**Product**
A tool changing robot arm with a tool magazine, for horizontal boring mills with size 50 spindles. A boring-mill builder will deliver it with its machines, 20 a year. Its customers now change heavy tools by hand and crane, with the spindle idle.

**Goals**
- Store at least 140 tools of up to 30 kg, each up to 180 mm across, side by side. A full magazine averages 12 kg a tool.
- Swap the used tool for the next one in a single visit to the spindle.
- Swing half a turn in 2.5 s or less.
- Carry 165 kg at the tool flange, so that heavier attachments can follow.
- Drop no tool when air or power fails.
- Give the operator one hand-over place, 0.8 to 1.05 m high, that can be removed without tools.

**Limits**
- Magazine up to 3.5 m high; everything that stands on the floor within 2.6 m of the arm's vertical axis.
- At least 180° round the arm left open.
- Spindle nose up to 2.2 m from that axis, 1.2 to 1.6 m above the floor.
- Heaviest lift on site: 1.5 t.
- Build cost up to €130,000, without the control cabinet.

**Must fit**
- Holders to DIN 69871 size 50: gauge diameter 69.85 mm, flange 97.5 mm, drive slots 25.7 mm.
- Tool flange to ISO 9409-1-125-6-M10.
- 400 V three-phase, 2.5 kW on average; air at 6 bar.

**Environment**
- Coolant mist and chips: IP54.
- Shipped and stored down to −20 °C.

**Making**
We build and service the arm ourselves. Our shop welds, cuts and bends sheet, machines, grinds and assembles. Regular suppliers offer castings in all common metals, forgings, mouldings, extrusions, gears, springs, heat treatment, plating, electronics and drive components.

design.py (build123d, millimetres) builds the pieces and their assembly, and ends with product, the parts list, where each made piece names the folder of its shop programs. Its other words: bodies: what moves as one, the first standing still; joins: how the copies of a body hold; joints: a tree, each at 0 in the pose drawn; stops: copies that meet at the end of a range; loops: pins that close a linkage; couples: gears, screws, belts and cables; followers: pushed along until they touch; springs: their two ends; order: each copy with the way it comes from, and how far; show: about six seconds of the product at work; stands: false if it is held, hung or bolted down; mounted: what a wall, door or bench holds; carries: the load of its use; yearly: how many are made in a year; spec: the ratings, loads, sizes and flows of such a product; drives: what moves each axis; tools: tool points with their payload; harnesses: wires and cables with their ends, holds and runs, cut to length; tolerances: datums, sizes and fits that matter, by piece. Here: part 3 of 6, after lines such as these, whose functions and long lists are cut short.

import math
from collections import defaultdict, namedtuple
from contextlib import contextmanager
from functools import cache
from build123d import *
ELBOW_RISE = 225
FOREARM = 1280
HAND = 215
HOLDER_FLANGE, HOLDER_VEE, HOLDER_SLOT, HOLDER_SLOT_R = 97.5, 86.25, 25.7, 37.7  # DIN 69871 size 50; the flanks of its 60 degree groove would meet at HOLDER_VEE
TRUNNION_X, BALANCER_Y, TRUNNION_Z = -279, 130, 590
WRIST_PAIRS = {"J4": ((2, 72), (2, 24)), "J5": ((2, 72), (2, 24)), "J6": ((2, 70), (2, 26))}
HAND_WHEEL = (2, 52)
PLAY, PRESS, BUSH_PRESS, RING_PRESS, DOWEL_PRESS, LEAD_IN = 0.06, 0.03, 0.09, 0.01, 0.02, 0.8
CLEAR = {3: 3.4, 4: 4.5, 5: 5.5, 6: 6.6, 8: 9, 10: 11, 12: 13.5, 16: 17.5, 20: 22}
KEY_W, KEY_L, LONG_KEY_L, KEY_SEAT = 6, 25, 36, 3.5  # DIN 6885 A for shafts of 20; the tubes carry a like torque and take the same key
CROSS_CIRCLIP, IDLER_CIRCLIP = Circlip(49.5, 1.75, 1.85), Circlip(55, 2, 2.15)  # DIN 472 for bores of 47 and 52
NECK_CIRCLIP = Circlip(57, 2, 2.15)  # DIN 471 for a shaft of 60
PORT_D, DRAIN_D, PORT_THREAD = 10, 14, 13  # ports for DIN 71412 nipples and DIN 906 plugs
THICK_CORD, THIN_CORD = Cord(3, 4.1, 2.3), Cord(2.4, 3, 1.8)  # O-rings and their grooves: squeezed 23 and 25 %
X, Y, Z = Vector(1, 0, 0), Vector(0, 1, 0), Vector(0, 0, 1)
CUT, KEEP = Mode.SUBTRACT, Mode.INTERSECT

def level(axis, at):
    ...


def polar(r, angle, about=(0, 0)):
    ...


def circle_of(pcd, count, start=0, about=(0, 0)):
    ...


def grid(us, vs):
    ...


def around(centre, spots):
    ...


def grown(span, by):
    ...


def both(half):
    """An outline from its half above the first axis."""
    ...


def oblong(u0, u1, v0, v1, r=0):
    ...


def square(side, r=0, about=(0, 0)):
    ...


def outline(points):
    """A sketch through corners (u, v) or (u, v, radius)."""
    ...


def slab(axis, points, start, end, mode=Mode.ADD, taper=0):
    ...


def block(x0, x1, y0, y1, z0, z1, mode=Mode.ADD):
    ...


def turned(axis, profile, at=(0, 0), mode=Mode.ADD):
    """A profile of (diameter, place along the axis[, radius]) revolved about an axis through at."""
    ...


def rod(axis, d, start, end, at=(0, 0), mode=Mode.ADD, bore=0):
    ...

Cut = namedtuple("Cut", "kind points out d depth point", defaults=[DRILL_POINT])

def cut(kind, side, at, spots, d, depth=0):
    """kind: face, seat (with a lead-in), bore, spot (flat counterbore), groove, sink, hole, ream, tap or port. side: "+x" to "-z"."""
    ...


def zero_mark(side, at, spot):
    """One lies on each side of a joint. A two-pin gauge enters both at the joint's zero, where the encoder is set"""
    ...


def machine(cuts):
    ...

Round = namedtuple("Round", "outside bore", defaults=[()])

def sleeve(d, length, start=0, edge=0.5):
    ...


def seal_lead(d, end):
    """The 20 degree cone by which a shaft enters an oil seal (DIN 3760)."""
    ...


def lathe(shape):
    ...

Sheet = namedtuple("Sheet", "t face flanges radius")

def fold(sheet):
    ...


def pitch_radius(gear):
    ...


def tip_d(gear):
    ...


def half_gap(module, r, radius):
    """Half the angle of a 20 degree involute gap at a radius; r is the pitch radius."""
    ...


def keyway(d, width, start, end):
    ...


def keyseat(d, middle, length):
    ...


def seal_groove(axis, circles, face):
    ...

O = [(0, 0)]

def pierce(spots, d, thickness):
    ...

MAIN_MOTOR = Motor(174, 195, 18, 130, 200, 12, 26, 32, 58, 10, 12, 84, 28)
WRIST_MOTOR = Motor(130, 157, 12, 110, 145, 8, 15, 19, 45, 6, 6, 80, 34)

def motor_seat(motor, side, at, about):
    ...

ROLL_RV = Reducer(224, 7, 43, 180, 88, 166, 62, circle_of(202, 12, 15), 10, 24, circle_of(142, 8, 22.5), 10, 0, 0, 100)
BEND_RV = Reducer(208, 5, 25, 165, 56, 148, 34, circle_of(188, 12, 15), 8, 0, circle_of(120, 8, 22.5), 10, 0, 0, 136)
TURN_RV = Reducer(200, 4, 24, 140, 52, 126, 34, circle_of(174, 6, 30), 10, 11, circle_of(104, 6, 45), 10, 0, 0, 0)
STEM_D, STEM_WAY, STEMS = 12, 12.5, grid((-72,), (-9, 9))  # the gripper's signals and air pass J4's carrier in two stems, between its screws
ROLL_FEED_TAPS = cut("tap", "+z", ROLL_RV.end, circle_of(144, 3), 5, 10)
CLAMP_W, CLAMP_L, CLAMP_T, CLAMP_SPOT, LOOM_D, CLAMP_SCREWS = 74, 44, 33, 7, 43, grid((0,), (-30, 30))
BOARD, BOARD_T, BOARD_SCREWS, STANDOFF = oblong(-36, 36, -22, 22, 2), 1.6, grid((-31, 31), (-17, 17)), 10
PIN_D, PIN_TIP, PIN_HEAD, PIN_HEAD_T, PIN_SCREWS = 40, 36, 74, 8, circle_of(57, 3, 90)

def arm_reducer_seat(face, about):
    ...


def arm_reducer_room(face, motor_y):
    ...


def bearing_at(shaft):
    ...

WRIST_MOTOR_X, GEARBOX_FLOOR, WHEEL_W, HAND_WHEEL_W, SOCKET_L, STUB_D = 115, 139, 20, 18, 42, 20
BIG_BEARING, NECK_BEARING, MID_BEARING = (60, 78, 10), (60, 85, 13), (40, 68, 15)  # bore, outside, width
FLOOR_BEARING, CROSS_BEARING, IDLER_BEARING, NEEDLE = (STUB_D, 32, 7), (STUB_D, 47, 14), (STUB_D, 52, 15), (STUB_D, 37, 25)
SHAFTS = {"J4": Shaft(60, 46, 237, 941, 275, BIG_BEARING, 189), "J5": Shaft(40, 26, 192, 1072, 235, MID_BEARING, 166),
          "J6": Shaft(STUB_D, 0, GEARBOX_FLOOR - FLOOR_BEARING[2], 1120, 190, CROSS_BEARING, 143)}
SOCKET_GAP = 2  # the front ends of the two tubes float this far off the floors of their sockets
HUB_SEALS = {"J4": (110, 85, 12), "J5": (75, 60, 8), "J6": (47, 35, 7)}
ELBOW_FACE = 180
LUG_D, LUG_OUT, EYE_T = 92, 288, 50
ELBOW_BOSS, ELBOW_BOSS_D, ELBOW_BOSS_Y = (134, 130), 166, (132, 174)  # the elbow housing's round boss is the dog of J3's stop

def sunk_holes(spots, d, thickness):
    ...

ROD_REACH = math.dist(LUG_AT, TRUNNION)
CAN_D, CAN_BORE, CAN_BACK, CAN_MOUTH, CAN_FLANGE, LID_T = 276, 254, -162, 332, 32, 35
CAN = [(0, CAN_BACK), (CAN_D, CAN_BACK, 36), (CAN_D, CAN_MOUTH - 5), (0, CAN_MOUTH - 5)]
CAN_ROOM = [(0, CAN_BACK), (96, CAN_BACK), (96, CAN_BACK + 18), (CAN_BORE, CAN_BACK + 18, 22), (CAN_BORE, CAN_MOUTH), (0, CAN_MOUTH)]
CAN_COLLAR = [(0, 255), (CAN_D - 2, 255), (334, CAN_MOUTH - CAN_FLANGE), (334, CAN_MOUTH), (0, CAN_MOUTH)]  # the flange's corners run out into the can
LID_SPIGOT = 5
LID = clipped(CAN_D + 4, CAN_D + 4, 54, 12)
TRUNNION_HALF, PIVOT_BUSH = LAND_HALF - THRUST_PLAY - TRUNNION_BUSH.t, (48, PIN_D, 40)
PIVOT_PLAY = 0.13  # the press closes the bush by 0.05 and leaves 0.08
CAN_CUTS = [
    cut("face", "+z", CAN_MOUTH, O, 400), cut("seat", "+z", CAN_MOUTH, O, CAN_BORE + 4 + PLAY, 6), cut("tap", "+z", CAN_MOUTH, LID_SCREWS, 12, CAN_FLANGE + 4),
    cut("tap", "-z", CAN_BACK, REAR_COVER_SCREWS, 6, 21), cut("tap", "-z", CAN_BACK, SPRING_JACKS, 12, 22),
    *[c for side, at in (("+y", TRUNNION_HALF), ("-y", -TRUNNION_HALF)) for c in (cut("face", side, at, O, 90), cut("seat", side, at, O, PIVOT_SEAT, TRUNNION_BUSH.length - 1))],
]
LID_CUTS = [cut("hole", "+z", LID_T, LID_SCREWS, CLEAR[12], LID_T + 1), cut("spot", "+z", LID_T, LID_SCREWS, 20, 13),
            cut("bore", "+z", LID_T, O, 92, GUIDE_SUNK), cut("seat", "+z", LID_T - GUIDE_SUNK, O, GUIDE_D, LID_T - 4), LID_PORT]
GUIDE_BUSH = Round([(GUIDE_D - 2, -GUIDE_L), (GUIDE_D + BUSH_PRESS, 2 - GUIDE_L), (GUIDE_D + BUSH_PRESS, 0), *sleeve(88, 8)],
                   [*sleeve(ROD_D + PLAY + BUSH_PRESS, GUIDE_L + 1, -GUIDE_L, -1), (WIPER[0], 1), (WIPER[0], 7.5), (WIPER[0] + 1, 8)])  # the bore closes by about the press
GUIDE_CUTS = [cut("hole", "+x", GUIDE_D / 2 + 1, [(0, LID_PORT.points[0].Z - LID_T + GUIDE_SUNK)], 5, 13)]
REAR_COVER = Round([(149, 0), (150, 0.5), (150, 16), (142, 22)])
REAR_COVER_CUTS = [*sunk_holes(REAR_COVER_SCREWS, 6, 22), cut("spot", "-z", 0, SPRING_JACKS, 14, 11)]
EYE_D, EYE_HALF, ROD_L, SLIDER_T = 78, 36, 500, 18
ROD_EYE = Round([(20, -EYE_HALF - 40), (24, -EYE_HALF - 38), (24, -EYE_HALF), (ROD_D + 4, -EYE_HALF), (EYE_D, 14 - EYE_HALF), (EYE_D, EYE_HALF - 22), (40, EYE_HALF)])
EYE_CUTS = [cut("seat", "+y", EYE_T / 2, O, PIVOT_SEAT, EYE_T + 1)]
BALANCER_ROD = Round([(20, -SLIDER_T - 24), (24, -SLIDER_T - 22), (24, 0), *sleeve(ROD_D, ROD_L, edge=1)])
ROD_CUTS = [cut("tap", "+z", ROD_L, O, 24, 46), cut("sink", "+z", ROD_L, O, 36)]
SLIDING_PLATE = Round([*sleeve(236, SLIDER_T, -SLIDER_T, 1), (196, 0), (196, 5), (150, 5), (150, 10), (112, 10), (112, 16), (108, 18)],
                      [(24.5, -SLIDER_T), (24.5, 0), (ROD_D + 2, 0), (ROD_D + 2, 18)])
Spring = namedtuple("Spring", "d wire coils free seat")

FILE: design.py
# Together 83 N/mm: 22 kN upright and 35 kN stretched out. Of up to 9.9 kN m with full payload they leave J2 4.3 at most, and 4.86 with the load 366 beyond the flange.
# They are hot-coiled from 54SiCr6, shot-peened and preset: it bears 830 MPa at solid length, where they reach 780
# The middle one is wound left-handed and the others right-handed, so that no coil can ride in between its neighbour's
SPRINGS = {"Outer spring": Spring(246, 24, 7.75, 712, 0), "Middle spring": Spring(190, 19, 10.25, 706, 5), "Inner spring": Spring(144, 15, 13.25, 660, 10)}
SLIDER_AT = ROD_REACH - EYE_HALF - ROD_L
SPRING_FITTED = CAN_MOUTH - LID_SPIGOT - SLIDER_AT


def pivot_pin(seat, journal, tip=0):
    """The lengths under the head at which the seat in the casting, the journal and the tip end."""
    steps = [*([(PIN_TIP - 0.02, tip)] if tip else []), (PIN_D - PIVOT_PLAY, journal), (PIN_D - 0.02, seat)]
    (first, length), shank = steps[0], []
    for (d, start), (_, end) in zip(steps, [*steps[1:], (PIN_HEAD, 0)]):
        shank += [(d, -start), (d, -end)]
    return Round([(first - 3, -length), (first, 2 - length), *shank[1:], *sleeve(PIN_HEAD, PIN_HEAD_T)])

TRUNNION_PIN, ROD_PIN, PIN_CUTS = pivot_pin(51, 92), pivot_pin(122, 176, 208), sunk_holes(PIN_SCREWS, 6, PIN_HEAD_T)
ROD_PIN_PORTS = [cut("port", "+z", PIN_HEAD_T, O, PORT_D, 110), cut("port", "-z", ROD_PIN.outside[0][1], O, PORT_D, 110)]  # they meet, and the far one is plugged
ROD_PIN_CUTS = [*PIN_CUTS, *ROD_PIN_PORTS, cut("hole", "+y", PIN_D / 2, [(0, PIN_HEAD_T + BALANCER_Y - LUG_OUT)], 4, PIN_D / 2)]


@cache
def balancer_housing_body():
    with BuildPart() as body:
        slab("z", LID, CAN_COLLAR[0][1], CAN_MOUTH)
        turned("z", CAN_COLLAR, mode=KEEP)
        turned("z", CAN)
        slab("x", oblong(-22, 22, CAN_MOUTH - CAN_FLANGE, CAN_MOUTH - 4, 3), 4 - CAN_D / 2, -CAN_D / 2 - 10)
        for s in (1, -1):
            turned("y", [(0, s * 110), (124, s * 110), (92, s * 148), (82, s * 150), (80, s * TRUNNION_HALF), (0, s * TRUNNION_HALF)])
        turned("z", CAN_ROOM, mode=CUT)
    return body.part


def make_balancer_housing():
    with BuildPart() as housing:
        add(balancer_housing_body())
        machine(CAN_CUTS)
    return housing.part


def balancer_lid_body():
    with BuildPart() as body:
        slab("z", LID, 0, LID_T)
        rod("z", CAN_BORE + 3.8, -LID_SPIGOT, 0)
    return body.part


def make_balancer_lid():
    with BuildPart() as lid:
        add(balancer_lid_body())
        machine(LID_CUTS)
    return lid.part


def make_rear_cover():
    with BuildPart() as cover:
        lathe(REAR_COVER)
        machine(REAR_COVER_CUTS)
    return cover.part


def make_guide_bush():
    with BuildPart() as bush:
        lathe(GUIDE_BUSH)
        machine(GUIDE_CUTS)
    return bush.part


def make_balancer_rod():
    with BuildPart() as bar:
        lathe(BALANCER_ROD)
        machine(ROD_CUTS)
    return bar.part


def make_rod_eye():
    with BuildPart() as eye:
        lathe(ROD_EYE)
        block(-EYE_D, EYE_D, -EYE_T / 2, EYE_T / 2, -2 * EYE_D, EYE_D, KEEP)
        machine(EYE_CUTS)
    return eye.part


def make_sliding_plate():
    with BuildPart() as plate:
        lathe(SLIDING_PLATE)
    return plate.part


def balancer_spring(coil):
    """The room that the coils take up."""
    with BuildPart() as spring:
        rod("z", coil.d, 0, SPRING_FITTED - coil.seat, bore=coil.d - 2 * coil.wire)
    return spring.part


def make_outer_spring():
    return balancer_spring(SPRINGS["Outer spring"])


def make_middle_spring():
    return balancer_spring(SPRINGS["Middle spring"])


def make_inner_spring():
    return balancer_spring(SPRINGS["Inner spring"])


def make_trunnion_pin():
    with BuildPart() as pin:
        lathe(TRUNNION_PIN)
        machine(PIN_CUTS)
    return pin.part


def make_rod_pin():
    with BuildPart() as pin:
        lathe(ROD_PIN)
        machine(ROD_PIN_CUTS)
    return pin.part


# Elbow housing: the origin on J3, x along the forearm.
FOREARM_AXIS = (0, ELBOW_RISE)
ELBOW_MOTOR_Y, GEARBOX_D, GEARBOX_FACE, GEARBOX_BORE = -12, 272, 220, 160
PINION_ANGLES, PINION_BORE, END_FLOAT = {"J4": 225, "J5": 135, "J6": 45}, 60, 0.2
PINIONS_AT = [polar(sum(map(pitch_radius, WRIST_PAIRS[j])), a) for j, a in PINION_ANGLES.items()]
WRIST_MOTOR_AT = dict(zip(SHAFTS, around(FOREARM_AXIS, PINIONS_AT)))
ELBOW_RING = [(0, ELBOW_FACE), (330, ELBOW_FACE), (332, 166), (358, 164, 4), (358, 134, 4), (304, 130), (298, 92, 14), (176, 84), (170, 20), (0, 20)]
ELBOW_NECK = [(20, 120), (30, 216, 8), (116, 222), (214, 215), (214, 90, 30), (130, -50), (90, 0)]
ELBOW_RIBS = (125, 160, 200, 235, 270, 305)
MOTOR_RIB, MOTOR_RIBS_Z = [(-70, 30), (-88, 30), (-112, 92), (-70, 92)], (-42, 42)
ELBOW_TOP_PADS = [(oblong(122, 148, -58, 58, 12), 376), (oblong(190, 214, -56, 56, 11), 378), (oblong(164, 188, 96, 120, 11), 364)]
FOREARM_SCREWS = [polar(106, a + b) for a in range(0, 360, 90) for b in (-13, 13)]
ELBOW_PAD_Y, ELBOW_BRACKET_SCREWS, ELBOW_BRACKET_X = 145, grid((191,), (218, 244)), 217
ELBOW_CLAMP, ELBOW_CLAMP_TILT = (215, 228), 20  # y and z; the loom dips toward the housing
ELBOW_CLAMP_SCREWS = [polar(v, ELBOW_CLAMP_TILT + 90, ELBOW_CLAMP) for _, v in CLAMP_SCREWS]
ELBOW_MOUNTS = [cut("tap", "+x", ELBOW_NECK[3][0], [(112, 116)], 5, 10), cut("tap", "-y", -GEARBOX_D / 2, [(133, ELBOW_RISE)], 5, 10)]
ELBOW_LUGS = grid((-145,), (120, 330))
ELBOW_CLAMPING = [cut("hole", "+y", ELBOW_RING[2][1], [polar(172.5, a) for a in (105, 142, 180, 218, 252, 288, 325)], 5, 38),
                  cut("hole", "+x", 214, [*ELBOW_LUGS, *grid((-42, 42), (368,))], 8, 94)]
ELBOW_LANDS = [oblong(-134, 134, ELBOW_RISE + 2, ELBOW_RISE + 134, 20), oblong(-134, -2, ELBOW_RISE - 134, ELBOW_RISE - 2, 20)]
BOSS_CORE, BOSS_CORE_AT = [(0, 150), (32, 150, 10), (36, GEARBOX_FACE), (0, GEARBOX_FACE)], (135, 146)  # thins the iron behind the round boss
# The outlet of J3's grease; the filler and the drain of the wrist gears' oil
ELBOW_VENTS = [cut("port", "-z", -87, [(0, 62)], PORT_D, 30),
               *(cut("port", side, ELBOW_RISE + s * (GEARBOX_D / 2 - 1), [(168, 0)], PORT_D, 58) for side, s in (("+z", 1), ("-z", -1)))]
ELBOW_CUTS = [
    *ELBOW_CLAMPING, *ELBOW_VENTS, zero_mark("+x", ELBOW_RING[3][0] / 2, (149, 0)),
    *arm_reducer_seat(ELBOW_FACE, (0, 0)), cut("tap", "+y", ELBOW_PAD_Y, ELBOW_BRACKET_SCREWS, 8, 14), *ELBOW_MOUNTS,
    cut("face", "-y", ELBOW_MOTOR_Y, O, 250), *motor_seat(MAIN_MOTOR, "-y", ELBOW_MOTOR_Y, (0, 0)),
    cut("face", "+x", GEARBOX_FACE, [FOREARM_AXIS], 280), cut("seat", "+x", GEARBOX_FACE, [FOREARM_AXIS], GEARBOX_BORE + 6 + PLAY, 6),
    cut("tap", "+x", GEARBOX_FACE, around(FOREARM_AXIS, FOREARM_SCREWS), 12, 30), cut("seat", "+x", GEARBOX_FLOOR, [FOREARM_AXIS], FLOOR_BEARING[1] - RING_PRESS, FLOOR_BEARING[2] + END_FLOAT),
    cut("bore", "+x", SHAFTS["J6"].start - END_FLOAT, [FOREARM_AXIS], FLOOR_BEARING[1] - 4, 1),
    cut("face", "-x", WRIST_MOTOR_X, [FOREARM_AXIS], 400), *[c for at in WRIST_MOTOR_AT.values() for c in motor_seat(WRIST_MOTOR, "-x", WRIST_MOTOR_X, at)],
]
# An upright gusset with a folded foot, drawn as seen from behind. The clamp lies between it and a cheek that shields the conduit.
ELBOW_BRACKET = Sheet(6, [(-157, 200), (-157, 258), (-165, 258), (-246, 302, 4), (-266, 222, 4), (-240, 184, 4), (-165, 200)], [((-157, 200), (-157, 258), 23, 90)], 6)
ELBOW_BRACKET_CUTS = [cut("hole", "+x", -ELBOW_PAD_Y, [(z, ELBOW_BRACKET_X - x) for x, z in ELBOW_BRACKET_SCREWS], CLEAR[8], 7),
                      cut("tap", "-z", 0, [(-y, z) for y, z in ELBOW_CLAMP_SCREWS], 6, 9)]
ELBOW_CHEEK, ELBOW_CHEEK_T = [(206, 164, 4), (250, 164, 4), (302, 194, 4), (308, 247, 4), (224, 271, 4), (181, 256, 4)], 4


@cache
def elbow_housing_body():
    half = GEARBOX_D / 2
    plate = [(u, v + ELBOW_RISE, r) for u, v, r in ((half, half, 22), (-half, half, 22), (-half, -half, 22), (20, -half, 22), (half, -20, 22))]
    with BuildPart() as body:
        turned("y", ELBOW_RING)
        slab("y", square(MAIN_MOTOR.side + 4, 14), ELBOW_MOTOR_Y, 40)
        slab("y", ELBOW_NECK, 92, 132)
        slab("y", [(60, 40), (118, 130), (205, 110), (80, -30)], 22, 44)
        rod("y", ELBOW_BOSS_D, *ELBOW_BOSS_Y, ELBOW_BOSS)
        slab("x", plate, WRIST_MOTOR_X + 2, 152)
        for land in ELBOW_LANDS:
            slab("x", land, WRIST_MOTOR_X, WRIST_MOTOR_X + 2)
        for y, z in ELBOW_LUGS:
            slab("x", oblong(y - 10, y + 20, z - 10, z + 10, 9), 138, 152)
        rod("x", GEARBOX_D - 2, 150, GEARBOX_FACE, FOREARM_AXIS)
        block(154, 214, 110, ELBOW_PAD_Y, 205, 272)
        for pad, top in ELBOW_TOP_PADS:
            slab("z", pad, 280, top)
        for angle in ELBOW_RIBS:
            rod("y", 26, 98, 136, polar(158, angle))
        for z in MOTOR_RIBS_Z:
            slab("z", MOTOR_RIB, z - 6, z + 6)
        turned("y", arm_reducer_room(ELBOW_FACE, ELBOW_MOTOR_Y), mode=CUT)
        turned("x", BOSS_CORE, BOSS_CORE_AT, CUT)
        rod("x", GEARBOX_BORE, GEARBOX_FLOOR, GEARBOX_FACE, FOREARM_AXIS, CUT)
        for at in WRIST_MOTOR_AT.values():
            rod("x", PINION_BORE, WRIST_MOTOR_X, GEARBOX_FACE, at, CUT)
    return body.part


def make_elbow_housing():
    with BuildPart() as housing:
        add(elbow_housing_body())
        machine(ELBOW_CUTS)
    return housing.part


def make_elbow_bracket():
    with BuildPart() as bracket:
        fold(ELBOW_BRACKET)
        machine(ELBOW_BRACKET_CUTS)
    return bracket.part


def make_elbow_cheek():
    with BuildPart() as cheek:
        slab("z", ELBOW_CHEEK, 0, ELBOW_CHEEK_T)
        pierce(ELBOW_CLAMP_SCREWS, CLEAR[6], ELBOW_CHEEK_T)
    return cheek.part


# Forearm: the origin on J4 above J3.
BELL_FACE = 1000
ROLL_FACE = BELL_FACE + ROLL_RV.back
BIG_SEAT, CROSS_SEAT = BIG_BEARING[1] - RING_PRESS, CROSS_BEARING[1] - RING_PRESS
SPIGOT_X, FOREARM_LAND = GEARBOX_FACE - 5, 232
FOREARM_SKIN = [(GEARBOX_BORE + 6, SPIGOT_X), (GEARBOX_BORE + 6, GEARBOX_FACE), (FOREARM_LAND, GEARBOX_FACE), (FOREARM_LAND, GEARBOX_FACE + 1),
                (GEARBOX_D - 2, GEARBOX_FACE + 1), (GEARBOX_D - 6, 236), (226, 252, 5), (152, 254, 8),
                (150, 908, 20), (218, 958), (240, 960, 3), (240, BELL_FACE)]
HUB_ROOM_X = bearing_at(SHAFTS["J4"]) + 1
FOREARM_ROOM = [(104, SPIGOT_X), (104, HUB_ROOM_X, 3), (70, HUB_ROOM_X), (70, 284), (128, 292, 10), (128, 912, 20), (184, 953), (184, BELL_FACE - 13), (170, BELL_FACE - 13), (170, BELL_FACE)]
FOREARM_PADS, FOREARM_PAD_TOP = (404, 576, 752), 86
# J4 turns twice round, so signals and air cross it in a hollow rotary feed-through behind its reducer. The rotor's stems end in front of
# the wrist's flange; the port block reaches the stator through the forearm's far wall, and keeps it from turning
ROLL_FEED_X, ROLL_FEED_L, ROLL_FEED_FLANGE, STEM_END = ROLL_FACE - ROLL_RV.end, 90, 8, ROLL_FACE + 29
ROLL_FEED_BORE, ROLL_FEED_TRACK, ROLL_FEED_D = 80, 100, 120
PORT_BLOCK_X, PORT_BLOCK_H, PORT_BLOCK_HALF, PORT_SPIGOT, FOREARM_SIDE = 883, 22, 26, 24, -79
PORT_NIPPLES, PORT_NIPPLE_D, PORT_NIPPLE_END = grid((PORT_BLOCK_X - 6, PORT_BLOCK_X + 6), (0,)), 10, -53
PORT_BLOCK_SCREWS, FEED_STUB = grid((PORT_BLOCK_X - 20, PORT_BLOCK_X + 20), (0,)), 12
FOREARM_PORTS = [(FOREARM_SIDE - 14, z) for _, z in STEMS]
FOREARM_MOUNTS = cut("tap", "-y", FOREARM_SIDE, grid((340, 540, 740), (0,)), 5, 9)
PORT_BLOCK_CUTS = [cut("face", "-y", FOREARM_SIDE, [(PORT_BLOCK_X, 0)], 60), cut("hole", "-y", FOREARM_SIDE, [(PORT_BLOCK_X, 0)], PORT_SPIGOT + 0.5, 18),
                   cut("tap", "-y", FOREARM_SIDE, PORT_BLOCK_SCREWS, 5, 8.5)]
FOREARM_CLAMPING = cut("hole", "-x", GEARBOX_FACE, circle_of(253, 4), 6.6, 30)
GEARBOX_SEAL = [(O[0], GEARBOX_BORE / 2 + 11), *((at, PINION_BORE / 2 + 4.5) for at in PINIONS_AT)]  # outside the pinions, inside the screws
FOREARM_SCREW_SEAT, FOREARM_FLATS = 238, 87.5  # each pair of washers lies on a land that is milled from this radius outward
FOREARM_CUTS = [
    FOREARM_CLAMPING, cut("face", "-x", GEARBOX_FACE, O, 280),
    cut("hole", "-x", GEARBOX_FACE, FOREARM_SCREWS, CLEAR[12], 36), cut("face", "-x", SPIGOT_X, O, 180),
    cut("seat", "-x", SPIGOT_X, O, *HUB_SEALS["J4"][::2]), cut("seat", "-x", HUB_ROOM_X, O, BIG_SEAT, SHAFTS["J4"].shoulder - HUB_ROOM_X), zero_mark("-z", -120, (980, 0)),
    cut("face", "+x", BELL_FACE, O, 250), cut("seat", "+x", BELL_FACE, O, ROLL_RV.body + PLAY, 14), cut("tap", "+x", BELL_FACE, ROLL_RV.case_holes, 10, 26),
    cut("tap", "+z", FOREARM_PAD_TOP, grid(FOREARM_PADS, (-24, 24)), 6, 10), FOREARM_MOUNTS, *PORT_BLOCK_CUTS,
]


def washer_lands(stock=0):
    slab("x", outline(square(2 * GEARBOX_D)) - outline(square(2 * (FOREARM_FLATS + stock))), FOREARM_SCREW_SEAT + stock, FOREARM_SCREW_SEAT + 20, CUT)


@cache
def forearm_body():
    with BuildPart() as body:
        turned("x", FOREARM_SKIN + FOREARM_ROOM[::-1])
        for at in PINIONS_AT:
            rod("x", PINION_BORE + 17, GEARBOX_FACE, GEARBOX_FACE + 2, at)
        for x in FOREARM_PADS:
            slab("z", oblong(x - 12, x + 12, -38, 38, 11), 64.5, FOREARM_PAD_TOP)
        for p in FOREARM_MOUNTS.points:
            slab("y", oblong(p.X - 16, p.X + 16, -10, 10, 8), -66, FOREARM_SIDE)
        slab("y", oblong(*grown((PORT_BLOCK_X,) * 2, PORT_BLOCK_HALF + 1), -19, 19, 5), -68, FOREARM_SIDE)
        washer_lands(3)
    return body.part


def make_forearm():
    with BuildPart() as forearm:
        add(forearm_body())
        washer_lands()
        machine(FOREARM_CUTS)
        seal_groove("x", GEARBOX_SEAL, GEARBOX_FACE)
    return forearm.part


def feed_ports(spots, start, end):
    """An M12 socket to IEC 61076-2-101 and a push-in port for the hose, side by side along x."""
    for at, bore in zip(spots, (9, HOSE_D)):
        rod("x", STEM_D, start, end, at)
        rod("x", bore, end - math.copysign(STUB_SOCKET, end - start), end, at, CUT)


def make_roll_feed_rotor():
    with BuildPart() as rotor:
        rod("x", ROLL_FEED_TRACK, ROLL_FEED_X - ROLL_FEED_L, ROLL_FEED_X, bore=ROLL_FEED_BORE)
        rod("x", ROLL_RV.carrier - 4, ROLL_FEED_X - ROLL_FEED_FLANGE, ROLL_FEED_X, bore=ROLL_FEED_BORE)
        rod("x", ROLL_FEED_TRACK + 8, ROLL_FEED_X - ROLL_FEED_L - 3, ROLL_FEED_X - ROLL_FEED_L, bore=ROLL_FEED_BORE)
        feed_ports(STEMS, ROLL_FEED_X, STEM_END)
        machine([cut("hole", "+x", ROLL_FEED_X, [(p.X, p.Y) for p in ROLL_FEED_TAPS.points], CLEAR[5], ROLL_FEED_FLANGE)])
    return rotor.part


def make_roll_feed_stator():
    with BuildPart() as stator:
        rod("x", ROLL_FEED_D, *grown((ROLL_FEED_X - ROLL_FEED_L, ROLL_FEED_X - ROLL_FEED_FLANGE), -0.2), bore=ROLL_FEED_TRACK + 0.1)
        for at in PORT_NIPPLES:
            rod("y", PORT_NIPPLE_D, PORT_NIPPLE_END, FOREARM_SIDE, at, CUT)
    return stator.part


def make_port_block():
    back, top = PORT_BLOCK_X - PORT_BLOCK_HALF, FOREARM_SIDE - PORT_BLOCK_H
    with BuildPart() as ports:
        slab("y", oblong(back, PORT_BLOCK_X + PORT_BLOCK_HALF, -18, 18, 3), FOREARM_SIDE, top)
        rod("y", PORT_SPIGOT, FOREARM_SIDE, -ROLL_FEED_D / 2 - 1, (PORT_BLOCK_X, 0))
        for at in PORT_NIPPLES:  # one is a plug, the other a sealed air nipple
            rod("y", PORT_NIPPLE_D - 0.02, FOREARM_SIDE, PORT_NIPPLE_END, at)
        feed_ports(FOREARM_PORTS, back + 1, back - FEED_STUB)
        machine([cut("hole", "-y", top, PORT_BLOCK_SCREWS, CLEAR[5], PORT_BLOCK_H)])
    return ports.part


# Wrist: the origin where J4, J5 and J6 meet.
WRIST_BACK, WRIST_FLANGE_X, NECK_HALF = ROLL_FACE - FOREARM, -218, 48
BEND_FACE, WRIST_SIDE = -62, 58
WRIST_NECK = [(0, WRIST_BACK - 3), (186, WRIST_BACK - 3), (186, WRIST_FLANGE_X, 3), (114, WRIST_FLANGE_X, 4), (112, 0), (0, 0)]
WRIST_BARREL = [(0, BEND_FACE - 3), (182, BEND_FACE - 3), (182, -48, 3), (164, -46), (160, -34, 4), (102, -14, 10), (102, WRIST_SIDE, 3), (74, WRIST_SIDE), (74, WRIST_SIDE + 1), (0, WRIST_SIDE + 1)]
# The mitres' room is sealed at the rear round the outer and the inner shaft, and at J5's support side
NECK_SEAL, INNER_SEAL, SIDE_SEAL = HUB_SEALS["J5"], (34, STUB_D, 7), (85, 65, 8)
SIDE_BEARING_Y, SIDE_SPIGOT_END = 68, 85  # the spigot carries the hand outside, and both bearings of the cross shaft inside
SEAL_SLEEVE_Y = WRIST_SIDE + 1  # the side seal's hardened track, pressed on the spigot
SEAL_SLEEVE = Round([(SIDE_SEAL[1], SEAL_SLEEVE_Y), (SIDE_SEAL[1], SIDE_BEARING_Y - 1.5), (SIDE_SEAL[1] - 1.5, SIDE_BEARING_Y)],
                    sleeve(BIG_BEARING[0] - PLAY, SIDE_BEARING_Y - SEAL_SLEEVE_Y, SEAL_SLEEVE_Y, -0.3))
# Distances from the mitres' apex. A shim behind each mitre, chosen by measuring, sets its mounting distance
NECK_BEARINGS, NEEDLES, CROSS_BEARINGS, SHIM = (50, 200), (34, 34 + NEEDLE[2]), (44, 71), (28, STUB_D + 0.1, 1)
SPACER_AT, NECK_CIRCLIP_AT = NECK_BEARINGS[0] + BIG_BEARING[2], NECK_BEARINGS[1] + NECK_BEARING[2]
BEARING_SPACER = Round(*(sleeve(BIG_BEARING[0] + more, NECK_BEARINGS[1] - SPACER_AT, edge=edge) for more, edge in ((7, 0.5), (0.1, -0.5))))
CLAMP_RING_L, CLAMP_RING_GROOVE = -WRIST_BACK - NECK_CIRCLIP_AT, (NECK_BEARING[1] - 2 * THIN_CORD.depth, 8)  # faced to suit the shim; the J4 reducer clamps it
NECK_SEAL_AT = CLAMP_RING_L - NECK_SEAL[2] - 0.5
CLAMP_RING = Round(sleeve(NECK_BEARING[1] - 0.1, CLAMP_RING_L),
                   [(78, 0), (77, 0.5), (77, 4), (70, 4), (70, NECK_SEAL_AT), (NECK_SEAL[0], NECK_SEAL_AT), *sleeve(NECK_SEAL[0], CLAMP_RING_L, edge=-0.5)[2:]])
CIRCLIP_Y = CROSS_BEARINGS[0] + CROSS_BEARING[2]
WRIST_PORTS = [cut("port", side, s * 51, [(0, 30)], PORT_D, 16) for side, s in (("+z", 1), ("-z", -1))]
WRIST_MARKS = [zero_mark("-z", -93, (-229, 0)), zero_mark("-z", -91, (0, -56))]
# The wrist line leaves the stems round a bracket on the neck's far side, and arches over J5's cheek to a saddle on it
NECK_PAD_Y, NECK_PAD, NECK_PAD_SCREWS, LINE_BRACKET_Z = -54, oblong(-168, -128, -40, -20, 4), grid((-158, -138), (-31,)), -16
LINE_BRACKET = Sheet(3, [(-168, 60), (-128, 60), (-119, 100, 5), (-119, 134, 5), (-146, 134, 5), (-168, 72)], [((-168, 60), (-128, 60), 18, 90)], 3)
LINE_MOUNT, LINE_HEADING = cut("tap", "-z", 0, [(-133, 116)], 5, 6), 75
LINE_BRACKET_CUTS = [LINE_MOUNT, cut("hole", "-y", -NECK_PAD_Y, [(x, LINE_BRACKET_Z - z) for x, z in NECK_PAD_SCREWS], CLEAR[5], 4)]
LINE_CUTS = [cut("hole", "-x", WRIST_BACK, STEMS, STEM_WAY, 21), cut("tap", "-y", NECK_PAD_Y, NECK_PAD_SCREWS, 5, 11)]
WRIST_CUTS = [
    cut("hole", "-x", WRIST_BACK, ROLL_RV.out_holes, CLEAR[10], 21), cut("face", "-x", WRIST_BACK - 3, O, 200), cut("seat", "-x", WRIST_BACK - 3, O, ROLL_RV.carrier + PLAY, 3),
    cut("seat", "-x", WRIST_BACK, O, NECK_BEARING[1] - RING_PRESS, SHIM[2] - WRIST_BACK - NECK_BEARINGS[1]),
    cut("seat", "-x", SHIM[2] - NECK_BEARINGS[1], O, BIG_SEAT, NECK_BEARINGS[1] - NECK_BEARINGS[0] + 3),
    cut("face", "-y", BEND_FACE - 3, O, 190), cut("seat", "-y", BEND_FACE - 3, O, BEND_RV.carrier + PLAY, 3), cut("tap", "-y", BEND_FACE, BEND_RV.out_holes, 10, 18),
    cut("face", "+y", SIDE_SPIGOT_END, O, 80), cut("face", "+y", SEAL_SLEEVE_Y, O, 80, SIDE_SPIGOT_END - SEAL_SLEEVE_Y),
    cut("seat", "+y", SIDE_SPIGOT_END, O, CROSS_SEAT, SIDE_SPIGOT_END - CROSS_BEARINGS[0]),
    cut("bore", "+y", CROSS_BEARINGS[0], O, 41, 4), cut("groove", "+y", CIRCLIP_Y + CROSS_CIRCLIP.groove, O, CROSS_CIRCLIP.d, CROSS_CIRCLIP.groove), *WRIST_PORTS, *WRIST_MARKS,
]
HAND_IN, HAND_OUT, COVER_T, COVER_CHAMFER, HAND_WHEEL_Y = 60, 105, 8, 4, 86
IDLER = (2 * pitch_radius(HAND_WHEEL), 0)
IDLER_BEARINGS = (CROSS_BEARINGS[0], HAND_WHEEL_Y - SHIM[2] - IDLER_BEARING[2])
IDLER_GROOVES = (IDLER_BEARINGS[0] + IDLER_BEARING[2] + IDLER_CIRCLIP.groove, IDLER_BEARINGS[1])  # their outer walls
TURN_FACE = HAND - 20
BARREL_FACE = TURN_FACE - TURN_RV.back
HAND_ARM = both([(-66, 32, 10), (-40, 66, 30), (144, 66, 10), (169, 32, 10)])
HAND_BARREL = [(0, 104), (66, 104), (70, 131), (188, 131), (206, 140), (206, BARREL_FACE), (0, BARREL_FACE)]
HAND_PAD = both([(84, 78, 3), (64, 80, 3), (52, 98, 3), (-48, 98, 3), (-68, 80, 3)])
COVER_SCREWS = grid((-53, 157), (-39, 39)) + grid((52,), (-54, 54))
COVER_SEAL = [(at, tip_d(HAND_WHEEL) / 2 + 6.5) for at in (O[0], IDLER)]
HAND_PORTS = [cut("port", side, s * top, [at], PORT_D, depth) for side, s in (("+z", 1), ("-z", -1)) for top, at, depth in ((66, (52 - 22 * s, 95), 23), (34, (IDLER[0], 6), 16))]
HAND_MARK, CHEEK_MARK, FLANGE_MARK = zero_mark("-z", -103, (155, 0))._replace(depth=6.5), zero_mark("-z", -113, (0, -100)), zero_mark("-y", -80, (0, 10))
CHEEK_D, CHEEK_IN, CHEEK_PAD, CHEEK_OUT = 226, -72, -106, -130
CHEEK_SCREWS = grid((153,), (-23, 0, 23))
CHEEK_DOWELS, CHEEK_DOWEL_DEPTH, CHEEK_HALF = grid((153,), (-43, 43)), 18, 55  # the dowels carry the torque of J5; their holes are finish-reamed with cheek and housing screwed together
HAND_CUTS = [
    cut("face", "+y", HAND_OUT, O, 400), *(cut("bore", "+y", HAND_OUT, [at], tip_d(HAND_WHEEL) + 6, HAND_OUT - HAND_WHEEL_Y + 1) for at in (O[0], IDLER)),
    cut("bore", "+y", HAND_WHEEL_Y - 1, O, BIG_BEARING[1] - 6, 8), cut("seat", "+y", HAND_WHEEL_Y - 1, [IDLER], IDLER_BEARING[1] - RING_PRESS, 46),
    cut("tap", "+y", HAND_OUT, COVER_SCREWS, 4, 10), *(cut("groove", "+y", y, [IDLER], IDLER_CIRCLIP.d, IDLER_CIRCLIP.groove) for y in IDLER_GROOVES), *HAND_PORTS, HAND_MARK,
    cut("face", "-y", CHEEK_PAD, CHEEK_SCREWS[1:2], 100), cut("tap", "-y", CHEEK_PAD, CHEEK_SCREWS, 12, 22),
    cut("seat", "-y", HAND_IN, O, *SIDE_SEAL[::2]), cut("bore", "-y", SIDE_BEARING_Y, O, BIG_SEAT, BIG_BEARING[2] + 0.5),
    cut("ream", "-y", CHEEK_PAD, CHEEK_DOWELS, 12 - DOWEL_PRESS, CHEEK_DOWEL_DEPTH),
    cut("face", "+x", BARREL_FACE, O, 240), cut("seat", "+x", BARREL_FACE, O, TURN_RV.body + PLAY, 30), cut("tap", "+x", BARREL_FACE, TURN_RV.case_holes, 10, 19),
]
COVER_CUTS = sunk_holes(COVER_SCREWS, 4, COVER_T)
CHEEK_SEAT = BEND_FACE - BEND_RV.back
CHEEK_MOUNT, CHEEK_STAY = (cut("tap", "-y", CHEEK_OUT, [at], 5, 10) for at in ((102, 0), (130, -24)))
CHEEK_CUTS = [
    cut("hole", "-y", CHEEK_OUT, BEND_RV.case_holes, CLEAR[8], CHEEK_IN - CHEEK_OUT + 4), cut("spot", "-y", CHEEK_OUT, BEND_RV.case_holes, 15, 9),
    cut("hole", "-y", CHEEK_OUT, CHEEK_SCREWS, CLEAR[12], 29), cut("spot", "-y", CHEEK_OUT, CHEEK_SCREWS, 20, 12),
    cut("face", "+y", CHEEK_PAD, CHEEK_SCREWS[1:2], 100), cut("ream", "+y", CHEEK_PAD, CHEEK_DOWELS, 12, CHEEK_PAD - CHEEK_OUT + 2),
    cut("bore", "+y", CHEEK_IN, O, BEND_RV.flange + 1, CHEEK_IN - CHEEK_SEAT), cut("seat", "+y", CHEEK_SEAT, O, BEND_RV.body + PLAY, 14),
]
# ISO 9409-1-125-6-M10
TOOL_SCREWS, TOOL_DOWEL = circle_of(125, 6), [(0, 62.5)]
TOOL_FLANGE = Round(sleeve(160, 23, -3, 1), [(TURN_RV.carrier + 1, -3), (TURN_RV.carrier + PLAY, -2.5), (TURN_RV.carrier + PLAY, 0), (50, 0), (50, 12), (80, 12), (80, 19), (82, 20)])
TOOL_FLANGE_CUTS = [cut("hole", "+z", 20, [(-u, v) for u, v in TURN_RV.out_holes], CLEAR[10], 21), cut("spot", "+z", 20, [(-u, v) for u, v in TURN_RV.out_holes], 17, 11),
                    cut("tap", "+z", 20, TOOL_SCREWS, 10, 14), cut("ream", "+z", 20, TOOL_DOWEL, 10 - DOWEL_PRESS, 12)]


@cache
def wrist_housing_body():
    with BuildPart() as body:
        turned("x", WRIST_NECK)
        for s in (1, -1):
            slab("y", [(-196, s * 60), (-178, s * NECK_HALF), (5, s * NECK_HALF), (5, s * 60)], -60, 60, CUT)
        turned("y", WRIST_BARREL)
        rod("y", BIG_BEARING[0] + RING_PRESS, WRIST_SIDE, SIDE_SPIGOT_END)
        slab("z", oblong(-106, -82, -26, 26, 4), NECK_HALF - 4, NECK_HALF + 8)
        slab("x", oblong(77, 92, -52, 52, 3), WRIST_FLANGE_X - 14, -194)
        slab("y", NECK_PAD, -38, NECK_PAD_Y)
        turned("y", [(0, BEND_FACE - 3), (82, BEND_FACE - 3), (82, 41, 3), (0, 41)], mode=CUT)
        rod("y", 37, 0, SIDE_SPIGOT_END, mode=CUT)
        rod("x", BIG_BEARING[1] + 2, -NECK_BEARINGS[0] + 2, 0, mode=CUT)
        rod("x", BIG_BEARING[1] + 3, -NECK_BEARINGS[1] + 4, -NECK_BEARINGS[0] - 14, mode=CUT)
    return body.part


def make_wrist_housing():
    with BuildPart() as housing:
        add(wrist_housing_body())
        machine(WRIST_CUTS + LINE_CUTS)
    return housing.part


def make_line_bracket():
    with BuildPart() as bracket:
        fold(LINE_BRACKET)
        machine(LINE_BRACKET_CUTS)
    return bracket.part


def make_seal_sleeve():
    with BuildPart() as ring:
        lathe(SEAL_SLEEVE)
    return ring.part


def make_neck_shim():
    with BuildPart() as shim:
        rod("z", NECK_BEARING[1] - 0.4, 0, SHIM[2], bore=NECK_BEARING[1] - 9)
    return shim.part


def make_clamp_ring():
    with BuildPart() as ring:
        lathe(CLAMP_RING)
        rod("z", NECK_BEARING[1], CLAMP_RING_GROOVE[1], CLAMP_RING_GROOVE[1] + THIN_CORD.width, mode=CUT, bore=CLAMP_RING_GROOVE[0])
    return ring.part


def make_bearing_spacer():
    with BuildPart() as spacer:
        lathe(BEARING_SPACER)
    return spacer.part


@cache
def j6_housing_body():
    with BuildPart() as body:
        slab("y", HAND_ARM, HAND_IN, HAND_OUT)
        turned("x", HAND_BARREL)
        slab("x", HAND_PAD, HAND_BARREL[2][1], 146)
        turned("y", [(0, -33), (36, -33), (68, -16, 8), (68, HAND_IN + 1), (0, HAND_IN + 1)], IDLER)
        slab("y", oblong(136, BARREL_FACE - 1, -CHEEK_HALF, CHEEK_HALF, 4), CHEEK_PAD, -76)
        for at in (O[0], IDLER):
            rod("y", tip_d(HAND_WHEEL), HAND_WHEEL_Y + 2, HAND_OUT, at, CUT)
        turned("y", [(0, -20), (30, -20), (55, -8), (55, 41), (0, 41)], IDLER, CUT)
        rod("x", 55, IDLER[0] + 8, BARREL_FACE, mode=CUT)
    return body.part


def make_j6_housing():
    with BuildPart() as housing:
        add(j6_housing_body())
        machine(HAND_CUTS)
    return housing.part


def gear_cover_body():
    with BuildPart() as body:
        slab("z", HAND_ARM, 0, COVER_T)
    return body.part


def make_gear_cover():
    with BuildPart() as cover:
        add(gear_cover_body())
        chamfer(cover.edges().group_by(Axis.Z)[-1], COVER_CHAMFER)
        machine(COVER_CUTS)
        seal_groove("z", COVER_SEAL, 0)
    return cover.part

@cache
def wrist_cheek_body():
    with BuildPart() as body:
        turned("y", [(0, CHEEK_OUT), (CHEEK_D, CHEEK_OUT, 5), (CHEEK_D, CHEEK_IN), (0, CHEEK_IN)])
        slab("y", both([(50, 92), (BARREL_FACE - 1, CHEEK_HALF + 2, 6)]), CHEEK_OUT, CHEEK_PAD - 3)
        slab("y", oblong(136, BARREL_FACE - 3, -CHEEK_HALF, CHEEK_HALF, 4), CHEEK_PAD - 4, CHEEK_PAD)
        turned("y", [(0, CHEEK_OUT + 9), (BEND_RV.body + 5, CHEEK_OUT + 9, 3), (BEND_RV.body + 5, CHEEK_SEAT - 13),
                     (BEND_RV.body - 6, CHEEK_SEAT - 13), (BEND_RV.body - 6, CHEEK_IN), (0, CHEEK_IN)], mode=CUT)
    return body.part


def make_wrist_cheek():
    with BuildPart() as cheek:
        add(wrist_cheek_body())
        machine([*CHEEK_CUTS, CHEEK_MARK, CHEEK_MOUNT, CHEEK_STAY])
    return cheek.part


def make_tool_flange():
    with BuildPart() as flange:
        lathe(TOOL_FLANGE)
        machine([*TOOL_FLANGE_CUTS, FLANGE_MARK])
    return flange.part


# Straight mitre gears, cut on their shanks, with the apex on z = 0. At rated torque their flanks bear 900 MPa at most, at under 4.5 m/s
Mitre = namedtuple("Mitre", "module blank phase keyseat")
MITRE_TEETH, MITRE_ROOT, BIG_MITRE, SMALL_MITRE = 20, 1.4, (3.5, 12.5), (2.5, 11)  # the root's depth in modules; module and face width
J5_SOCKET, MUFF_D, MUFF_AT = FOREARM - SHAFTS["J5"].end - SOCKET_GAP, 32, FOREARM - SHAFTS["J6"].end - KEY_L - 7
J5_HUB_AT, J6_HUB_AT = -BEND_FACE - 3, TURN_FACE - TURN_RV.end - IDLER[0] - 3
INNER_SEAL_AT = NEEDLES[1] + NEEDLE[2] + INNER_SEAL[2]  # it goes on the shank over a fitting sleeve, and the bearings push it home
MUFF = Round(*(sleeve(d, KEY_L + 7 + SOCKET_L, MUFF_AT, edge) for d, edge in ((MUFF_D, 0.5), (STUB_D, -0.5))))
J5_MITRE_CUTS = [cut("hole", "+x", BIG_BEARING[0] / 2 + 1, [(0, J5_SOCKET)], 8, 16)]  # the keyway runs out into it


def mitre_gap(module):
    """The cone distance, and foot, pitch point and top of one flank on the back cone, counted from the pitch cone."""
    cone = module * MITRE_TEETH / math.sqrt(2)
    return cone, [polar(q, half_gap(module, cone, q), (-cone, 0)) for q in (cone * math.cos(math.radians(20)), cone, cone + 1.3 * module)]


def mitre(size, hub, shoulder, shank, end, phase=0, keyseat=None, bore=()):
    """phase: 0 with a tooth on +x, 0.5 with a gap there. The large mitres are dished to clear the small ones."""
    (module, face), r = size, size[0] * MITRE_TEETH / 2
    toe, tip, back = 1 - face / mitre_gap(module)[0], module / math.sqrt(2), max(hub / 2, r - 2 * module)
    rim, slope = r + 0.3 * module, (r - tip) / (r + tip)
    front = (2 * toe * (r + tip), toe * (r - tip))
    outside = [front, (2 * rim, rim * slope), (2 * rim, 2 * r - rim), *dict.fromkeys([(2 * back, 2 * r - back), (hub, 2 * r - back)]),
               (hub, shoulder), (shank + RING_PRESS, shoulder), *(seal_lead(shank + RING_PRESS, end) if bore else [(shank + RING_PRESS, end - 0.5), (shank - 1, end)])]
    if size == BIG_MITRE:
        floor = bore[0][0] if bore else 1.2 * r
        bore = [(front[0] - 0.4, front[1]), (floor, 2 * toe * r - floor / 2 - 0.2), *(bore or [(0, 2 * toe * r - floor / 2 - 0.2), (0, end)])]
    return Mitre(module, Round(outside, bore), phase, keyseat)


MITRES = {
    "J5 shaft mitre": mitre(BIG_MITRE, 66, NECK_BEARINGS[0], BIG_BEARING[0], J5_SOCKET + SOCKET_L, 0.5, bore=[
        (NEEDLE[1] - RING_PRESS, NEEDLES[1] + NEEDLE[2]), (INNER_SEAL[0], NEEDLES[1] + NEEDLE[2]), (INNER_SEAL[0], INNER_SEAL_AT), (MUFF_D + 1, INNER_SEAL_AT), (MUFF_D + 1, J5_SOCKET),
        (SHAFTS["J5"].d, J5_SOCKET), *sleeve(SHAFTS["J5"].d, SOCKET_L, J5_SOCKET, -0.5)[2:]]),
    "J5 hub mitre": mitre(BIG_MITRE, 36, J5_HUB_AT, STUB_D, J5_HUB_AT + SOCKET_L, 0, (J5_HUB_AT + SOCKET_L / 2, LONG_KEY_L)),
    "J6 shaft mitre": mitre(SMALL_MITRE, 27, NEEDLES[0] - SHIM[2], STUB_D, MUFF_AT + KEY_L + 5, 0.5, (MUFF_AT + (KEY_L + 5) / 2, KEY_L)),
    "Cross mitre": mitre(SMALL_MITRE, 27, CROSS_BEARINGS[0] - SHIM[2], STUB_D, HAND_WHEEL_Y + HAND_WHEEL_W, 0, (HAND_WHEEL_Y + HAND_WHEEL_W / 2, HAND_WHEEL_W + KEY_W)),
    "J6 hub mitre": mitre(SMALL_MITRE, 27, J6_HUB_AT, STUB_D, J6_HUB_AT + SOCKET_L, 0.5, (J6_HUB_AT + SOCKET_L / 2, LONG_KEY_L)),
}


def mitre_gear(gear):
    cone, flank = mitre_gap(gear.module)
    with BuildSketch(mode=Mode.PRIVATE) as section:
        with BuildLine():
            for side in (1, -1):
                ThreePointArc(*[(u, side * v) for u, v in flank])
            ThreePointArc(flank[0], (-MITRE_ROOT * gear.module, 0), both(flank)[-1])
            Line(*both(flank[-1:]))
        make_face()
    with BuildPart(mode=Mode.PRIVATE) as gap:
        loft([Plane((X + Z).normalized() * cone * k, X - Z, X + Z) * section.face().scale(k) for k in (0.5, 1.1)], ruled=True)
    with BuildPart() as part:
        lathe(gear.blank)
        add([Rot(0, 0, (k + 0.5 + gear.phase) * 360 / MITRE_TEETH) * gap.part for k in range(MITRE_TEETH)], mode=CUT)
        if gear.keyseat:
            keyseat(STUB_D, *gear.keyseat)
    return part.part


def make_j5_shaft_mitre():
    with BuildPart() as gear:
        add(mitre_gear(MITRES["J5 shaft mitre"]))
        rod("z", BIG_BEARING[1], NECK_CIRCLIP_AT, NECK_CIRCLIP_AT + NECK_CIRCLIP.groove, mode=CUT, bore=NECK_CIRCLIP.d)
        keyway(SHAFTS["J5"].d, KEY_W, J5_SOCKET, J5_SOCKET + SOCKET_L)
        machine(J5_MITRE_CUTS)
    return gear.part


def make_j5_hub_mitre():
    return mitre_gear(MITRES["J5 hub mitre"])


def make_j6_shaft_mitre():
    return mitre_gear(MITRES["J6 shaft mitre"])


def make_cross_mitre():
    return mitre_gear(MITRES["Cross mitre"])


def make_j6_hub_mitre():
    return mitre_gear(MITRES["J6 hub mitre"])


def make_muff():
    """Pressed on the J6 mitre's shank; the J6 shaft slides into its other end."""
    with BuildPart() as muff:
        lathe(MUFF)
        keyway(STUB_D, KEY_W, MUFF_AT, MUFF.bore[-1][1])
    return muff.part


# A flat rotary feed-through with ISO 9409-1-125-6-M10 on both faces brings signals and air across J6. Its origin lies in the tool flange.
TURN_FEED_T, TURN_FEED_D, TURN_FEED_TRACK, TURN_FEED_COLLAR = 30, 168, 142, 23
TURN_FEED_BLOCK, TURN_FEED_STAY_T = (-10, 14), 2  # its brush block, and the leaf that stays it to the cheek
HAND_PORTS_AT, FEED_OUTLETS = [(CHEEK_OUT - 14, z) for _, z in STEMS], grid((-78,), (-90, -104))


def make_turn_feed_rotor():
    with BuildPart() as rotor:
        turned("x", [(60, -5), (78, -5), (80 - PLAY, -4), (80 - PLAY, 0), (TURN_FEED_TRACK, 0), (TURN_FEED_TRACK, TURN_FEED_COLLAR), *sleeve(160, TURN_FEED_T - TURN_FEED_COLLAR, TURN_FEED_COLLAR),
                     (82, TURN_FEED_T), (80, TURN_FEED_T - 1), (80, TURN_FEED_T - 6), (60, TURN_FEED_T - 6)])
        slab("x", [(-70, -112, 3), (-70, -20), (-77, -20), (-86, -40), (-86, -112, 3)], TURN_FEED_COLLAR, TURN_FEED_T - 0.5)
        for at, bore in zip(FEED_OUTLETS, (0, HOSE_D)):
            rod("x", 11, TURN_FEED_T - 0.5, TURN_FEED_T + STUB_SOCKET, at, bore=bore)
        machine([cut("hole", "+x", TURN_FEED_T, TOOL_SCREWS, CLEAR[10], TURN_FEED_T)])
        with BuildSketch(Plane.YZ):  # the spigots centre it, so both dowels stand in a radial slot
            with Locations(*TOOL_DOWEL):
                SlotOverall(11, 10.02, rotation=90)
        extrude(amount=TURN_FEED_T, mode=CUT)
    return rotor.part


def make_turn_feed_stator():
    x, y, z = CHEEK_STAY.points[0] - X * HAND
    with BuildPart() as stator:
        rod("x", TURN_FEED_D, 1, TURN_FEED_COLLAR - 0.2, bore=TURN_FEED_TRACK + 0.1)
        slab("x", oblong(y - 22, -81, z - 7, 20, 3), *TURN_FEED_BLOCK)
        slab("y", oblong(x - 8, 0, z - 6, z + 6, 3), y, y - TURN_FEED_STAY_T)
        rod("y", CLEAR[5], y, y - TURN_FEED_STAY_T, (x, z), CUT)
        feed_ports(HAND_PORTS_AT, TURN_FEED_BLOCK[0], TURN_FEED_BLOCK[0] - FEED_STUB)
    return stator.part


# Gripper: the adapter's origin lies in the feed-through's face; a station's lies on the adapter, with x toward the holder.
OUTER, STATION_X, STATION_Y, STATION_Z, STATION_ANGLE = {"A": 1, "B": -1}, 42, 53, -27, 45
STATIONS = {label: Pos(STATION_X, s * STATION_Y, STATION_Z) * Rot(0, 0, s * STATION_ANGLE) for label, s in OUTER.items()}
# The adapter tapers from the round flange to a straight brow, which stands out over the two grippers' seats.
ADAPTER_BACK = [(-58, -100, 5), (58, -100, 5), (80, -20, 40), (80, 80, 79), (-80, 80, 79), (-80, -20, 40)]
ADAPTER_FRONT = [(-56, -84, 5), (56, -84, 5), (62, -20, 40), (62, 65, 6), (-62, 65, 6), (-62, -20, 40)]
ADAPTER_L, ADAPTER_RIM, ADAPTER_BROW, ADAPTER_GRIP, ADAPTER_SPIGOT = 68, 8, 30, 14, 5
ADAPTER_CORE, ADAPTER_CORE_END, ADAPTER_POCKET = 66, 40, oblong(-15, 15, -79, -47, 10)  # cored out from behind
ADAPTER_CLAMPING = cut("hole", "+x", ADAPTER_L, grid((0,), (18, -18, -63)), CLEAR[6], ADAPTER_L - ADAPTER_CORE_END + 2)
GRIPPER_CHAMFER = 12
GRIPPER_L, GRIPPER_HALF, GRIPPER_HALF_H, JAW_STROKE, JAW_PINION = 95, 82, 48, 15, 12
JAW_RESERVE = 2  # the jaws are drawn on a holder, where the SHUT switch is set; empty, they close this much further and it opens
JAW_GUIDE_X, JAW_GUIDE_Y, JAW_GUIDE_Z = (62, 86), (-75, 63), (JAW_PINION / 2 + 0.2, 15.5)  # each jaw's rack slides across the whole body: 13 MPa at full grip
GRIPPER_SCREWS = {label: [(0, -41), (-14 * s, 38), (-30 * s, 14), (16 * s, 6)] for label, s in OUTER.items()}
NOSE_SCREWS = grid((-34, 34), (30,))
JAW_Y, JAW_Z, FINGER_T, FINGER_SCREWS = (28, 58), (-26, -12), 14, grid((117, 132), (43,))
FINGER_DOWELS = grid((104, 145), (43,))  # they carry the moment of the grip
NOSE_STEP, NOSE_END, NOSE_TOP, NOSE_POCKET, NOSE_HEEL = 138, 244, 18, 74, (160, -32)
NOSE_LOW, NOSE_ROOF = JAW_Z[1] - 0.1, JAW_Z[1] + FINGER_T + 0.1  # the fingers slide between the nose's roof and its keeper, which carry the tool's weight
KEEPER_T, KEEPER_SCREWS = 4, grid((205, 219, 233), (-78, 78))
KEEPER_CUTS = sunk_holes(KEEPER_SCREWS, 3, KEEPER_T)
HOLDER_X = 308
FINGER = [(97, JAW_Y[0], 3), (285, JAW_Y[0]), (338, 35), (348, 42, 2), (346, 52, 4), (322, 63, 20), (285, 63, 20), (262, JAW_Y[1], 20), (97, JAW_Y[1], 3)]
FINGER_VEE = [(d, (d - HOLDER_VEE) / 2 * math.tan(math.radians(30))) for d in (HOLDER_FLANGE + 1, 93)]  # root and crest of the rib: only its flanks touch the holder
FINGER_TIP_T = 11  # passes 2.4 above the shelf
FINGER_CUTS = [cut("tap", "+z", FINGER_T / 2, FINGER_SCREWS, 8, FINGER_T + 3), cut("ream", "+z", FINGER_T / 2, FINGER_DOWELS, 8 - DOWEL_PRESS, FINGER_T + 2)]
DRIVE_KEY = both([(206, 25, 3), (244, 25, 3), (244, HOLDER_SLOT / 2 - 0.35, 3), (265.5, HOLDER_SLOT / 2 - 0.35), (HOLDER_X - HOLDER_SLOT_R - 0.3, 8.5)])
DRIVE_KEY_T, DRIVE_KEY_SCREWS = 5, grid((215, 231), (-16, 16))  # it ends 0.7 short of the spindle's dog, which enters the same slot from the taper's side
DRIVE_KEY_CUTS = [cut("tap", "+z", DRIVE_KEY_T, DRIVE_KEY_SCREWS, 6, DRIVE_KEY_T + 3)]
SKIRT_SCREWS, SKIRT_HOLES = grid((168, 201, 234), (11,)), grid((179, 223), (11,))
NOSE_CUTS = [
    cut("hole", "+z", NOSE_TOP, DRIVE_KEY_SCREWS, CLEAR[6], 18), cut("spot", "+z", NOSE_TOP, DRIVE_KEY_SCREWS, 12, 5),
    cut("hole", "+x", NOSE_STEP, NOSE_SCREWS, CLEAR[8], NOSE_STEP - GRIPPER_L + 2),
    cut("tap", "+y", GRIPPER_HALF, SKIRT_SCREWS, 6, 11), cut("tap", "-y", -GRIPPER_HALF, SKIRT_SCREWS, 6, 11), cut("tap", "-z", NOSE_LOW, KEEPER_SCREWS, 3, 11),
    *(cut("tap", side, s * GRIPPER_HALF, [(130, 41)], 5, 8) for side, s in (("+y", 1), ("-y", -1))),  # spare threads for a sensor bracket
]
SKIRT_Z, SKIRT_HALF, SKIRT_X = NOSE_LOW - KEEPER_T - 4, GRIPPER_HALF - 2, (NOSE_HEEL[0] + 1, NOSE_END - 2)
NOSE_SKIRT = Sheet(2, oblong(*SKIRT_X, -SKIRT_HALF, SKIRT_HALF), [(*grid(SKIRT_X[::s], (-s * SKIRT_HALF,)), 33, 90) for s in (1, -1)], 2)
SKIRT_CUTS = [cut("hole", side, at, [(x, z - SKIRT_Z) for x, z in spots], d, 4)
              for side, at in (("+y", GRIPPER_HALF + 2), ("-y", -GRIPPER_HALF - 2)) for spots, d in ((SKIRT_SCREWS, CLEAR[6]), (SKIRT_HOLES, 3))]
VALVE, VALVE_T, VALVE_SCREWS = oblong(28, 72, -48, 16, 2), 16, grid((50,), (-26, -10))
SWITCH_SOCKET, VALVE_SOCKET, VALVE_PORT, STUB_SOCKET, HOSE_D = (60, 0), (38, 0), (60, 0), 9, 6
MANIFOLD_AT, MANIFOLD_H, MANIFOLD_PORTS, MANIFOLD_SCREWS = (-54, -132), 14, grid((0,), (15, 0, -15)), grid((0,), (-8, 8))
TOOL_PLATE_SCREWS, TOOL_BOARD_AT = grid((-50, 50), (-91,)), (0, -130)
TOOL_PLUGS = {"io": (0, -16), "plug A": (16, 8), "plug B": (-16, 8)}
HOOD_SOCKETS = {"io": (0, 12), "plug A": (15, -10), "plug B": (-15, -10)}
TOOL_SOCKET_D, TOOL_SOCKET_OUT, TOOL_SOCKET_IN = 12, 16, 9  # M12 to IEC 61076-2-101
HOOD_HALF, HOOD_HALF_H, HOOD_WALL, HOOD_POST = 42, 29, 4, 40  # the posts stop the hood when it has squeezed its gasket by a quarter
HOOD_TOP = STANDOFF + BOARD_T + HOOD_POST
TOOL_PLATE = Sheet(3, [(-68, -83, 3), (-68, -172, 3), (-24, -172), (-24, -176), (24, -176), (24, -172), (68, -172, 3), (68, -83, 3)], [((-24, -176), (24, -176), 34, 90)], 3)
GRIPPER_THREADS = [cut("tap", "+x", GRIPPER_L, NOSE_SCREWS, 8, 22), cut("tap", "+y", GRIPPER_HALF, VALVE_SCREWS, 4, 12), cut("tap", "-y", -GRIPPER_HALF, VALVE_SCREWS, 4, 12)]
ADAPTER_CUTS = [
    cut("spot", "+x", ADAPTER_L, TOOL_SCREWS, 18, ADAPTER_L - ADAPTER_GRIP), cut("hole", "-x", 0, TOOL_SCREWS, CLEAR[10], ADAPTER_GRIP + 2),
    cut("ream", "-x", 0, TOOL_DOWEL, 10 - DOWEL_PRESS, 10), cut("tap", "-x", 0, TOOL_PLATE_SCREWS, 5, 11),
    *[Cut("tap", [(at * Pos(0, y, z)).position for y, z in GRIPPER_SCREWS[label]], at.x_axis.direction, 8, 17) for label, at in STATIONS.items()],
]


def gripper_adapter_body(stock=0):
    """With stock, it is the casting, whose spigot is still to be cut from its back."""
    with BuildPart() as body:
        slab("x", ADAPTER_BACK, -ADAPTER_SPIGOT - stock if stock else 0, ADAPTER_RIM)
        loft([level("x", ADAPTER_RIM) * outline(ADAPTER_BACK), level("x", ADAPTER_L) * outline(ADAPTER_FRONT)], ruled=True)
        for station in STATIONS.values():
            extrude(station * (level("x", stock) * outline(oblong(-GRIPPER_HALF, GRIPPER_HALF, -2 * GRIPPER_HALF_H, ADAPTER_BROW - STATION_Z))), GRIPPER_L, mode=CUT)
        rod("x", 80 - PLAY, -ADAPTER_SPIGOT, 0)
        turned("x", [(0, -ADAPTER_SPIGOT - stock), (ADAPTER_CORE, -ADAPTER_SPIGOT - stock), (ADAPTER_CORE, ADAPTER_CORE_END, 6), (0, ADAPTER_CORE_END)], mode=CUT)
        slab("x", ADAPTER_POCKET, -ADAPTER_SPIGOT - stock, ADAPTER_CORE_END, CUT)
    return body.part


def make_gripper_adapter():
    with BuildPart() as adapter:
        add(gripper_adapter_body())
        machine([*ADAPTER_CUTS, ADAPTER_CLAMPING])
    return adapter.part
